We need a tool holder for the quick-change posts on 13 to 18 inch lathes. It carries one tool for turning, facing or boring, and the operator swaps the whole holder instead of resetting the tool. Our customers are repair and small-batch shops that change tools many times a shift, in coolant and chips. They want one holder that takes both square shanks and round boring bars, 1/2 to 3/4 in (12.7 to 19.05 mm). Some of their tools are cut down, so 50 mm of shank in either end has to be enough to hold.

It has to fit CXA size posts. That means an upright dovetail groove, 60 degrees, 55.5 mm wide at its floor, 14 mm deep and 44 mm between the lips. The post's top is flat and 76.2 mm above the compound slide. The tool's height must adjust over at least 20 mm, by fingers, to within 0.05 mm. Once locked, the holder should come back to the same height within 0.05 mm every time it's put on. Reckon on a roughing cut pushing down with 2.5 kN at a tip 30 mm beyond the holder's end, with no permanent bending. Keep it under 120 mm along the tool, to stay clear of the chuck and tailstock, and under 1.3 kg so that it's an easy one-hand lift.

We'll make 4,000 a year at a machine shop that works mostly in steel bar. They have ordinary dovetail cutters but no double-angle ones, so any angled shape has to be reachable with what they've got.

# The design

**What the cut does to the holder**

The tip load sets the scale. If the holder is 108 mm long, a tip 30 mm beyond its end is 84 mm from the middle of the dovetail, so 2.5 kN makes 210 N m there. The tool itself levers over the end of its seat with 2.5 kN × 30 mm = 75 N m. The clamping has to beat the second figure, even with only 50 mm of shank inside. The dovetail has to carry the first.

The post settles one side of the block. The tool should lie as close to the post as possible, so I put it in a slot along the opposite face, open at both ends. Across the block that gives 14 mm of dovetail, a 4.5 mm web and 16 mm of slot, 34.5 mm in all. A 3/4 in shank sticks out of the slot by 3 mm. Covering it fully in a body of the full 120 mm length would bring the holder to just over 1.3 kg, and the shank does not need the cover.

Height is limited too. The post's top is 76.2 mm above the slide and the holder must sink 20 mm from flush, so the body can be at most 56 mm high. I use 54: an 18 mm lower lip, a 20 mm slot and a 16 mm upper lip. The slot clears the largest shank by 0.95 mm.

**One seat for square and round tools**

A separate bored holder would grip a boring bar better, but the brief wants one holder. I cut a shallow vee in the slot's floor, under the clamping line. At 8 mm wide, a 90 degree vee would seat bars only to 11.3 mm on its flanks. At 120 degrees the limit is 16 mm, so a 1/2 in bar sits properly.

A vee for 3/4 in bars would have to be over 9.5 mm wide. That would cut the seat of a 1/2 in square shank, centred over the vee, from 2.35 mm a side to less than 1.6. I keep 8 mm and let the largest bars lie between the vee's front edge and the back wall. A 3/4 in bar then sits 1.5 mm off the screw line, still under the 7 mm screw points. The 1/2 in square shank must be set under the screws, because against the back wall it has only 0.7 mm of seat in front.

**Clamping**

A clamp bar would spread the pressure, but it takes slot height and is one more loose piece. Plain screws from above are enough: M10 x 30 with dog points, bought. At 18 N m each gives about 18 / (0.2 × 0.010) = 9 kN.

Two screws would hold a full-length shank, but a cut-down one might reach only one of them. I use four, 25 and 45 mm either side of the middle, so 50 mm of shank from either end lies under two. Those two resist 9 kN × (9 + 29) mm = 342 N m about the end of the seat, against 75.

The dog point is narrower than the thread's bore, so a bruised point still screws out. With a 3/4 in shank, 8.4 mm of full thread is engaged in the upper lip.

**Setting the height**

A screw standing on the compound slide would be simple, but it only works where the slide lies under the holder. The post's top is always there. So a stud stands up from the body, and a round nut on it overhangs the dovetail and lands on the post.

The stud's axis is 24 mm from the lands, the two faces that seat on the post. Its thread then leaves 3.7 mm of wall to the dovetail's floor, and 3 mm closer would leave 0.7. From there a 30 mm nut reaches 5 mm over the post, 4.3 of it flat. The wide gap between the screw pairs makes room for it.

M12 x 1.25 thread lifts the holder 1.25 mm a turn, so 0.05 mm is 14 degrees, or 3.8 mm at the knurled rim. A grub screw in the nut would bruise the thread, so I lock with a standard hexagon nut on top. A thin bought wave washer between the nuts should push the height nut down with 15 to 20 N while the lock nut is only snug. That is more than the holder's own 11 N, so with a light tool thread play is taken up before the final tightening.

The stud stands 45.5 mm out. Less 6.5 for the height nut, 0.15 for the flat washer and 10 for the lock nut, that leaves 28.8 mm of travel.

In the body, the stud's plain nose tightens on the floor of a blind hole, which fixes how far it stands out and keeps it from the tool. Thread lock holds it. At 20 N m, with wet threads, it presses with about 13 kN, or 160 MPa of shear in the 3 mm floor over the slot.

**Steel and making**

The body is 42CrMo4 at 40 to 45 HRC, because the dovetail rubs at every change and the slot's corners are highly stressed. It is milled from flat bar. At 4,000 a year that suits this shop, and a forging would still need every working face machined.

Milling asks for a slot and dovetail that run right through, and 0.5 mm radii in their inner corners. The vee is cut through the slot's mouth with the block tilted, which avoids a double-angle cutter. Threads are tapped before hardening. The lands and dovetail are ground afterwards, with the second flank placed to 0.03 mm. A 0.3 mm relief leaves two strips of dovetail floor to finish, with 4.2 mm of web between them.

The stud is 23MnB4, cold formed with its socket and thread rolled, as turning would leave the socket as a separate job. The height nut is turned from C45 bar. All three are blackened.

Assembly starts with the clamp screws in the oiled body. Then come the stud, with thread lock in its degreased hole, the height nut, the washer and the lock nut.

**Check against the brief**

- **Post fit:** met: 60 degrees, 55.5 mm wide, 14 deep and 44 between the lips, as asked.
- **Tools:** the seat takes square and round, 12.7 to 19.05 mm, but not every size on every lathe (see below). Round bars from about 16 mm rest on the vee's front edge and may be marked.
- **Short shanks:** met, with two screws on 50 mm from either end.
- **Cutting load:** to be tested; the body's hand sums stay below yield.
  - Dovetail: the 210 N m is carried as 5.8 kN sideways at the top of one flank and the bottom of the other, peaking at about 45 MPa.
  - Behind the slot: four screws pull with 36 kN, 16.3 mm off the centre of a 1,310 mm² section (second moment 41,900 mm⁴). That is 27 MPa of tension and 116 of bending.
  - Slot corners: with the cut added I allow 170 MPa, and four times that, 680, at the 0.5 mm radius. Yield is about 1,150.
  - Sliding down: the post's lock has to hold the 2.5 kN by friction. If it slips, the height nut takes the load 12 mm off the stud's axis, which is 30 N m, or about 265 MPa at the stud's thread root, and 295 with the direct pull. The stud still has to be specified as hardened to class 8.8, for a yield of 640.
- **Height range:** met, 22.2 mm against 20 before the base reaches the slide. The rest of the stud's travel helps only where the holder hangs clear of the slide.
- **Setting to 0.05 mm:** the pitch allows it, at 14 degrees, but any shift on locking is to be tested. The lock nut may drag the height nut round; if fingers can't hold it, it needs spanner flats.
- **Return within 0.05 mm:** to be tested. A chip under the nut would spoil it, so the post's top must be wiped at each change.
- **Length:** met, 108 mm against 120.
- **Mass:** met, about 1.1 kg against 1.3.

Some points stay open. The tips of 1/2 in square tools cover 30.7 to 52.9 mm above the slide, while boring bars sit lower. One lathe can use every size only if its centre lies about 37 to 45 mm up. The buyer has to give the lathes' centre heights, and the slot's floor may have to move. With a 3/4 in shank the screws stand 13 mm above the body, and the inner two come within about 20 mm of the stud's axis, so fingers and spanner are cramped at the lowest nut settings. If a trial shows they can't turn it, M10 x 25 screws would stand 5 mm lower. Black oxide protects only while it is oiled, and coolant washes oil off: the shops must re-oil it, or the finish must change.

design.py (build123d, millimetres) builds the pieces and their assembly, and ends with product, the parts list, where each made piece names the folder of its shop programs. Its other words: bodies: what moves as one, the first standing still; joins: how the copies of a body hold; joints: a tree, each at 0 in the pose drawn; after: joints that move first; holds_by: the pair that keeps a setting, or hand, or load; flexible: thin and springy; stops: copies that meet at the end of a range; order: each copy with the way it comes from, and how far; show: about six seconds of the product at work; stands: false if it is held, hung or bolted down; mounted: what a wall, door or bench holds; comes_out: pulls right out; bends: pressed aside as the other moves; part_of: the larger machine; yearly: how many are made in a year; spec: the ratings, loads, sizes and flows of such a product; tolerances: datums, sizes and fits that matter, by piece.

FILE: design.py
"""Quick-change boring, turning and facing holder, size CXA, No. 2."""
from math import cos, pi, radians, sin, sqrt, tan

from build123d import *


# Body: x along the tool, y from the lands to the front face, z up from the base
LENGTH, THICK, HEIGHT = 108, 34.5, 54
EDGE = 0.6  # chamfer on the outer edges

# Dovetail: mates with the tongue of a CXA (300 series) tool post
DOVE_WIDTH, DOVE_DEPTH, DOVE_ANGLE = 55.5, 14, 60
DOVE_MOUTH = 44  # between the flats on the lips
DOVE_R = 0.5
RELIEF_WIDTH, RELIEF_DEPTH = 35, 0.3
LIP_FLAT = DOVE_DEPTH - (DOVE_WIDTH - DOVE_MOUTH) / 2 * tan(radians(DOVE_ANGLE))

# Tool slot: takes square shanks of 1/2 to 3/4 in; the smallest is set under the screws, where it bridges the vee.
# Boring bars to 15 lie on both flanks of the vee, and those to 3/4 in between its front side and the back wall
SLOT_FLOOR, SLOT_HEIGHT, SLOT_DEPTH, SLOT_R = 18, 20, 16, 0.5
SLOT_ROOF, SLOT_BACK = SLOT_FLOOR + SLOT_HEIGHT, THICK - SLOT_DEPTH
TOOL_Y = THICK - SLOT_DEPTH / 2  # line of the vee and the clamp screws
VEE_WIDTH, VEE_ANGLE = 8, 120
VEE_DEPTH = VEE_WIDTH / 2 / tan(radians(VEE_ANGLE / 2))

# Clamp screws: ISO 4028 M10 x 30, dog point
SCREW_D, SCREW_PITCH, SCREW_LENGTH = 10, 1.5, 30
SCREW_KEY, SCREW_SOCKET = 5, 6
DOG_D, DOG_LENGTH, DOG_CONE, DOG_CHAMFER, SCREW_CHAMFER = 7, 5.3, 2.5, 0.3, 1
SCREW_INNER, SCREW_OUTER = 25, 45
SCREW_XS = (-SCREW_OUTER, -SCREW_INNER, SCREW_INNER, SCREW_OUTER)
SCREW_CSK = 11.5

# Height stud: ISO metric fine M12 x 1.25
STUD_D, STUD_PITCH, STUD_CHAMFER = 12, 1.25, 1.3
STUD_Y, STUD_OUT = 24, 45.5
STUD_IN, STUD_TAPPED = 13, 11.1  # blind, flat-bottomed hole in the upper lip, and its thread
STUD_LENGTH = STUD_IN + STUD_OUT
STUD_END_D = STUD_D - 2 * STUD_CHAMFER
NOSE_LENGTH, NOSE_R = 3, 0.4  # the plain nose passes the thread's end and is tightened on the hole's floor
STUD_KEY, KEY_PLAY, SOCKET_CSK = 6, 0.08, 7.2  # hexagon socket to ISO 4026, 6.02 to 6.14 across flats, and its mouth
STUD_SOCKET = 6
STUD_CORE = 10.8  # tap drill
STUD_CSK = 13  # mouth of the stud's thread in the nuts and the body

# Height nut, wave washer and DIN 934 lock nut
NUT_D, NUT_THICK, NUT_CHAMFER = 30, 6.5, 0.7
KNURL_PITCH, KNURL_DEPTH, KNURL_ANGLE = 1, 0.3, 30  # diamond knurl, DIN 82 RGE
KNURL_TEETH = round(pi * NUT_D * cos(radians(KNURL_ANGLE)) / KNURL_PITCH)
WASHER_D, WASHER_HEIGHT, WAVES = 18, 1.1, 3
WASHER_BORE, WASHER_THICK = 13, 0.15  # thin enough to spring back from flat
LOCK_FLATS, LOCK_THICK, LOCK_FACE_D = 19, 10, 18.4

SCREW_TOP, NUT_Z, LOCK_Z = 53.5, 55.8, 78.7
WASHER_Z, STUD_TOP = NUT_Z + NUT_THICK, HEIGHT + STUD_OUT
WASHER_TURN, LOCK_TURN = 10, 50

UP = (Align.CENTER, Align.CENTER, Align.MIN)
DOWN = (Align.CENTER, Align.CENTER, Align.MAX)


def make_body():
    with BuildPart() as body:
        with BuildSketch() as plan:
            Rectangle(LENGTH, THICK, align=(Align.CENTER, Align.MIN))
            chamfer(plan.vertices(), EDGE)
            half = [(DOVE_MOUTH / 2, 0), (DOVE_MOUTH / 2, LIP_FLAT), (DOVE_WIDTH / 2, DOVE_DEPTH)]
            Polygon(*half, *[(-x, y) for x, y in reversed(half)], align=None, mode=Mode.SUBTRACT)
            fillet(plan.vertices().filter_by_position(Axis.Y, DOVE_DEPTH - 1, DOVE_DEPTH + 1), DOVE_R)
        extrude(amount=HEIGHT)
        rims = body.edges().group_by(Axis.Z)
        chamfer(rims[0] + rims[-1], EDGE)
        # Relief along the middle of the dovetail's floor
        with Locations((0, DOVE_DEPTH, 0)):
            Box(RELIEF_WIDTH, 2 * RELIEF_DEPTH, HEIGHT, align=UP, mode=Mode.SUBTRACT)
        # Tool slot with the vee in its floor
        with BuildSketch(Plane.YZ) as slot:
            with Locations((SLOT_BACK, SLOT_FLOOR)):
                Rectangle(SLOT_DEPTH, SLOT_HEIGHT, align=Align.MIN)
            fillet(slot.vertices().group_by(Axis.X)[0], SLOT_R)
            with Locations((TOOL_Y, SLOT_FLOOR)):
                Polygon((-VEE_WIDTH / 2, 0), (0, -VEE_DEPTH), (VEE_WIDTH / 2, 0), align=None)
        extrude(amount=LENGTH / 2, both=True, mode=Mode.SUBTRACT)
        # Tapped holes for the clamp screws and the stud
        with Locations([(x, TOOL_Y, HEIGHT) for x in SCREW_XS]):
            CounterSinkHole(SCREW_D / 2, SCREW_CSK / 2, HEIGHT - SLOT_ROOF, 90)
        with Locations((0, STUD_Y, HEIGHT)):
            CounterSinkHole(STUD_D / 2, STUD_CSK / 2, STUD_TAPPED, 90)
            Hole(STUD_CORE / 2, STUD_IN)
    return body.part


def make_height_stud():
    """The origin is the middle of the socket end."""
    with BuildPart() as stud:
        Cylinder(STUD_D / 2, STUD_LENGTH - NOSE_LENGTH, align=DOWN)
        chamfer(stud.edges().filter_by(GeomType.CIRCLE), STUD_CHAMFER)
        extrude(stud.faces().sort_by(Axis.Z)[0], NOSE_LENGTH)
        fillet(stud.edges().sort_by(Axis.Z)[0], NOSE_R)
        CounterSinkHole(STUD_KEY / 2, SOCKET_CSK / 2, STUD_SOCKET, 90)
        with BuildSketch():
            RegularPolygon((STUD_KEY + KEY_PLAY) / 2, 6, major_radius=False)
        extrude(amount=-STUD_SOCKET, mode=Mode.SUBTRACT)
    return stud.part


def make_height_nut():
    """The underside rests on the tool post."""
    with BuildPart() as nut:
        Cylinder(NUT_D / 2, NUT_THICK, align=UP)
        chamfer(nut.edges().filter_by(GeomType.CIRCLE), NUT_CHAMFER)
        with Locations(Plane.XY.offset(NUT_THICK), -Plane.XY):
            CounterSinkHole(STUD_D / 2, STUD_CSK / 2, NUT_THICK, 90)
        # Diamond knurl: 90 degree grooves of both hands
        reach = 1.5 * KNURL_DEPTH
        for hand in (1, -1):
            with PolarLocations(NUT_D / 2 - KNURL_DEPTH + reach, KNURL_TEETH), Locations((0, 0, NUT_THICK / 2)):
                Box(sqrt(2) * reach, sqrt(2) * reach, 1.5 * NUT_THICK, rotation=(hand * KNURL_ANGLE, 0, 45), mode=Mode.SUBTRACT)
    return nut.part


def make_clamp_screw():
    """The origin is the middle of the socket end."""
    r, dog_r = SCREW_D / 2, DOG_D / 2
    shoulder = DOG_LENGTH - SCREW_LENGTH
    with BuildPart() as screw:
        with BuildSketch(Plane.XZ):
            Polygon((0, 0), (0, -SCREW_LENGTH), (dog_r, -SCREW_LENGTH), (dog_r, shoulder),
                    (r, shoulder + DOG_CONE), (r, -SCREW_CHAMFER), (r - SCREW_CHAMFER, 0), align=None)
        revolve(axis=Axis.Z)
        chamfer(screw.edges().sort_by(Axis.Z)[0], DOG_CHAMFER)
        with BuildSketch():
            RegularPolygon(SCREW_KEY / 2, 6, major_radius=False)
        extrude(amount=-SCREW_SOCKET, mode=Mode.SUBTRACT)
    return screw.part


def make_wave_washer():
    """As it lies free, on its three troughs."""
    rise = WASHER_HEIGHT - WASHER_THICK
    with BuildLine():
        rims = [Spline([(d / 2 * cos(a), d / 2 * sin(a), rise * (1 + cos(WAVES * a)) / 2)
                        for a in map(radians, range(0, 360, 10))], periodic=True)
                for d in (WASHER_BORE, WASHER_D)]
    with BuildPart() as washer:
        add(Solid.extrude(Face.make_surface_from_curves(*rims), (0, 0, WASHER_THICK)))
    return washer.part


def make_lock_nut():
    with BuildPart() as nut:
        with BuildSketch():
            RegularPolygon(LOCK_FLATS / 2, 6, major_radius=False)
        extrude(amount=LOCK_THICK)
        # 30 degree chamfers on the corners
        r, reach = LOCK_FACE_D / 2, 0.6 * LOCK_FLATS
        drop = (reach - r) * tan(radians(30))
        with BuildSketch(Plane.XZ):
            Polygon((0, 0), (r, 0), (reach, drop), (reach, LOCK_THICK - drop), (r, LOCK_THICK),
                    (0, LOCK_THICK), align=None)
        revolve(axis=Axis.Z, mode=Mode.INTERSECT)
        with Locations(Plane.XY.offset(LOCK_THICK), -Plane.XY):
            CounterSinkHole(STUD_D / 2, STUD_CSK / 2, LOCK_THICK, 90)
    return nut.part


if __name__ == "__main__":
    clamp_screw = make_clamp_screw()
    assembly = Compound(children=[
        Location((0, 0, 0)) * make_body(),  # Body-1
        *[Location((x, TOOL_Y, SCREW_TOP)) * clamp_screw for x in SCREW_XS],  # Clamp screw
        Location((0, STUD_Y, STUD_TOP)) * make_height_stud(),  # Height stud-1
        Location((0, STUD_Y, NUT_Z)) * make_height_nut(),  # Height nut-1
        Location((0, STUD_Y, WASHER_Z), WASHER_TURN) * make_wave_washer(),  # Wave washer-1
        Location((0, STUD_Y, LOCK_Z), LOCK_TURN) * make_lock_nut(),  # Lock nut-1
    ])


def thread(male, d, pitch, start, length):
    x, y, z = start
    return {"male": male, "d": d, "pitch": pitch, "from": [x, y, z], "to": [x, y, z - length]}


def screw_turn(rise):
    """Degrees that lift a clamp screw so far."""
    return 360 * rise / SCREW_PITCH


def nut_turn(rise):
    """Degrees that lift a nut so far up the stud."""
    return 360 * rise / STUD_PITCH


TIP_Z = SCREW_TOP - SCREW_LENGTH
TIP_LOW = SLOT_FLOOR - ((VEE_WIDTH - DOG_D) / 2 + DOG_CHAMFER) / tan(radians(VEE_ANGLE / 2))  # the point lands in the empty vee
LOCK_GAP = LOCK_Z - WASHER_Z - WASHER_HEIGHT  # from the lock nut down to the free washer
LOCK_TIGHT = LOCK_Z - WASHER_Z - WASHER_THICK  # and until the washer is flat
LOCK_ROOM = STUD_TOP - LOCK_Z - LOCK_THICK  # from the lock nut up to the stud's end
CLAMPS = [f"clamp {i}" for i in range(1, len(SCREW_XS) + 1)]
SCREWS = [f"Clamp screw-{i}" for i in range(1, len(SCREW_XS) + 1)]
SHOW_SHANK, SHOW_RISE = 12.7, 8
OVERHANG = 30  # of the tool's tip beyond the body's end
FLANKS = [[side * (DOVE_MOUTH + DOVE_WIDTH) / 4, (LIP_FLAT + DOVE_DEPTH) / 2, HEIGHT / 2] for side in (1, -1)]
PADS = [[side * DOVE_MOUTH / 2, DOVE_DEPTH, HEIGHT / 2] for side in (1, -1)]

product = {
    "name": "Quick-change boring, turning and facing tool holder, CXA No. 2",
    "yearly": 4000,
    "part_of": "lathe tool post",
    "stands": False, "mounted": ["Body-1"],  # in use the post holds it by the dovetail; off the post it stands on its base
    "pieces": {
        "Body": {"folder": "body", "material": "alloy steel 42CrMo4", "finish": "blackened steel",
                 "threads": [*[thread(False, SCREW_D, SCREW_PITCH, (x, TOOL_Y, HEIGHT), HEIGHT - SLOT_ROOF) for x in SCREW_XS],
                             thread(False, STUD_D, STUD_PITCH, (0, STUD_Y, HEIGHT), STUD_TAPPED)]},
        "Height stud": {"folder": "height_stud", "material": "bolt steel 23MnB4", "finish": "blackened steel",
                        "threads": [thread(True, STUD_D, STUD_PITCH, (0, 0, 0), STUD_LENGTH - NOSE_LENGTH)]},
        "Height nut": {"folder": "height_nut", "material": "steel C45", "finish": "blackened steel",
                       "threads": [thread(False, STUD_D, STUD_PITCH, (0, 0, NUT_THICK), NUT_THICK)]},
        "Clamp screw": {"bought": "socket set screw, dog point, ISO 4028 M10x30 45H", "material": "alloy steel 42CrMo4",
                        "finish": "blackened steel", "grams": 13,
                        "threads": [thread(True, SCREW_D, SCREW_PITCH, (0, 0, 0), SCREW_LENGTH - DOG_LENGTH)]},
        "Wave washer": {"bought": "wave spring washer for M12, 18 x 13 x 0.15, three waves", "material": "spring steel",
                        "finish": "blackened steel", "grams": 0.15, "flexible": True},
        "Lock nut": {"bought": "hexagon nut DIN 934 M12x1.25, class 8", "material": "cold-heading steel C10C",
                     "finish": "zinc steel", "grams": 17,
                     "threads": [thread(False, STUD_D, STUD_PITCH, (0, 0, LOCK_THICK), LOCK_THICK)]},
    },
    "bodies": {"holder": ["Body-1", "Height stud-1"],
               "height nut": ["Height nut-1", "Wave washer-1"],  # the washer rides on the nut, but is free to turn
               "lock nut": ["Lock nut-1"],
               **{clamp: [screw] for clamp, screw in zip(CLAMPS, SCREWS)}},
    "joins": [["Height stud-1", "Body-1", "glue"],  # screwed home at 20 N m, with high-strength thread lock
              ["Wave washer-1", "Height nut-1", "rests"]],
    "joints": [
        # The lock nut keeps the height by jamming against the height nut through the flattened washer.
        # With the lock nut off, the height nut screws off too; the range is the one in use
        {"name": "height", "type": "screw", "on": "holder", "moves": "height nut", "at": [0, STUD_Y, NUT_Z],
         "axis": [0, 0, 1], "pitch": STUD_PITCH, "range": [nut_turn(HEIGHT - NUT_Z), nut_turn(LOCK_TIGHT + LOCK_ROOM)],
         "after": {"lock": nut_turn(LOCK_ROOM)}, "holds_by": ["Lock nut-1", "Wave washer-1"]},
        {"name": "lock", "type": "screw", "on": "holder", "moves": "lock nut", "at": [0, STUD_Y, LOCK_Z],
         "axis": [0, 0, 1], "pitch": STUD_PITCH, "range": [nut_turn(-LOCK_TIGHT), nut_turn(STUD_TOP - LOCK_Z)],
         "comes_out": True},
        *[{"name": clamp, "type": "screw", "on": "holder", "moves": clamp, "at": [x, TOOL_Y, HEIGHT], "axis": [0, 0, 1],
           "pitch": SCREW_PITCH, "range": [screw_turn(TIP_LOW - TIP_Z), screw_turn(HEIGHT - TIP_Z - DOG_LENGTH)],
           "comes_out": True} for clamp, x in zip(CLAMPS, SCREW_XS)],
    ],
    "bends": [["Wave washer-1", "Lock nut-1"]],
    "stops": [{"joint": "height", "at": nut_turn(HEIGHT - NUT_Z), "between": ["Height nut-1", "Body-1"]},
              {"joint": "lock", "at": nut_turn(-LOCK_TIGHT), "between": ["Lock nut-1", "Wave washer-1"]},
              *[{"joint": clamp, "at": screw_turn(TIP_LOW - TIP_Z), "between": [screw, "Body-1"]}
                for clamp, screw in zip(CLAMPS, SCREWS)]],
    "order": [{"put": ["Body-1"]},
              {"put": SCREWS, "from": [0, 0, 1], "travel": SCREW_LENGTH + 5},
              {"put": ["Height stud-1"], "from": [0, 0, 1], "travel": STUD_IN + 5},
              *[{"put": [copy], "from": [0, 0, 1], "travel": STUD_OUT}
                for copy in ("Height nut-1", "Wave washer-1", "Lock nut-1")]],
    "show": [{"move": {**{clamp: screw_turn(SLOT_ROOF - TIP_Z) for clamp in CLAMPS}, "lock": nut_turn(LOCK_ROOM)}, "seconds": 1.5},
             {"move": {clamp: screw_turn(SLOT_FLOOR + SHOW_SHANK - TIP_Z) for clamp in CLAMPS}, "seconds": 1.2},
             {"move": {"height": nut_turn(LOCK_GAP)}, "seconds": 1.3},
             {"move": {"height": nut_turn(SHOW_RISE)}, "seconds": 0.8},
             {"move": {"lock": nut_turn(SHOW_RISE - LOCK_TIGHT)}, "seconds": 1.4}],
    "spec": {
        "size": [LENGTH, STUD_Y + NUT_D / 2, STUD_TOP], "grams": 1100,
        "mates": [["Body-1", "CXA holder"]],
        # The cutting force acts at the tool's tip
        "loads": [{"on": "Body-1", "newtons": 2500, "way": [0, 0, -1], "at": [-LENGTH / 2 - OVERHANG, TOOL_Y, SLOT_FLOOR + SHOW_SHANK]},
                  {"on": "Height nut-1", "newtons": 100, "way": [0, 0, 1], "at": [0, DOVE_DEPTH - 2, NUT_Z]},  # set down on the post
                  *[{"joint": clamp, "newton_metres": 18} for clamp in CLAMPS], {"joint": "lock", "newton_metres": 10}],
        # Rated strokes: from the smallest shank to the largest, and the span of centre heights
        "work": [{"drive": "clamp 1", "by": "hand", "out": "clamp 1", "travel": 6.35, "newtons": 9000},
                 {"drive": "height", "by": "finger", "out": "height", "travel": 25.4, "newtons": 15}]},
    "tolerances": {
        # The datums are the ground faces that seat on the post: the lands and one flank
        "Body": {"general": "ISO 2768-mK", "datums": [[SCREW_OUTER, 0, HEIGHT / 2], FLANKS[0]],
                 "features": [{"at": FLANKS[1], "place": 0.03, "ra": 0.8},
                              *[{"at": pad, "place": 0.05, "ra": 0.8} for pad in PADS]]},
        "Height nut": {"general": "ISO 2768-mK", "datums": [[(NUT_D + STUD_D) / 4, 0, 0]]}},
}
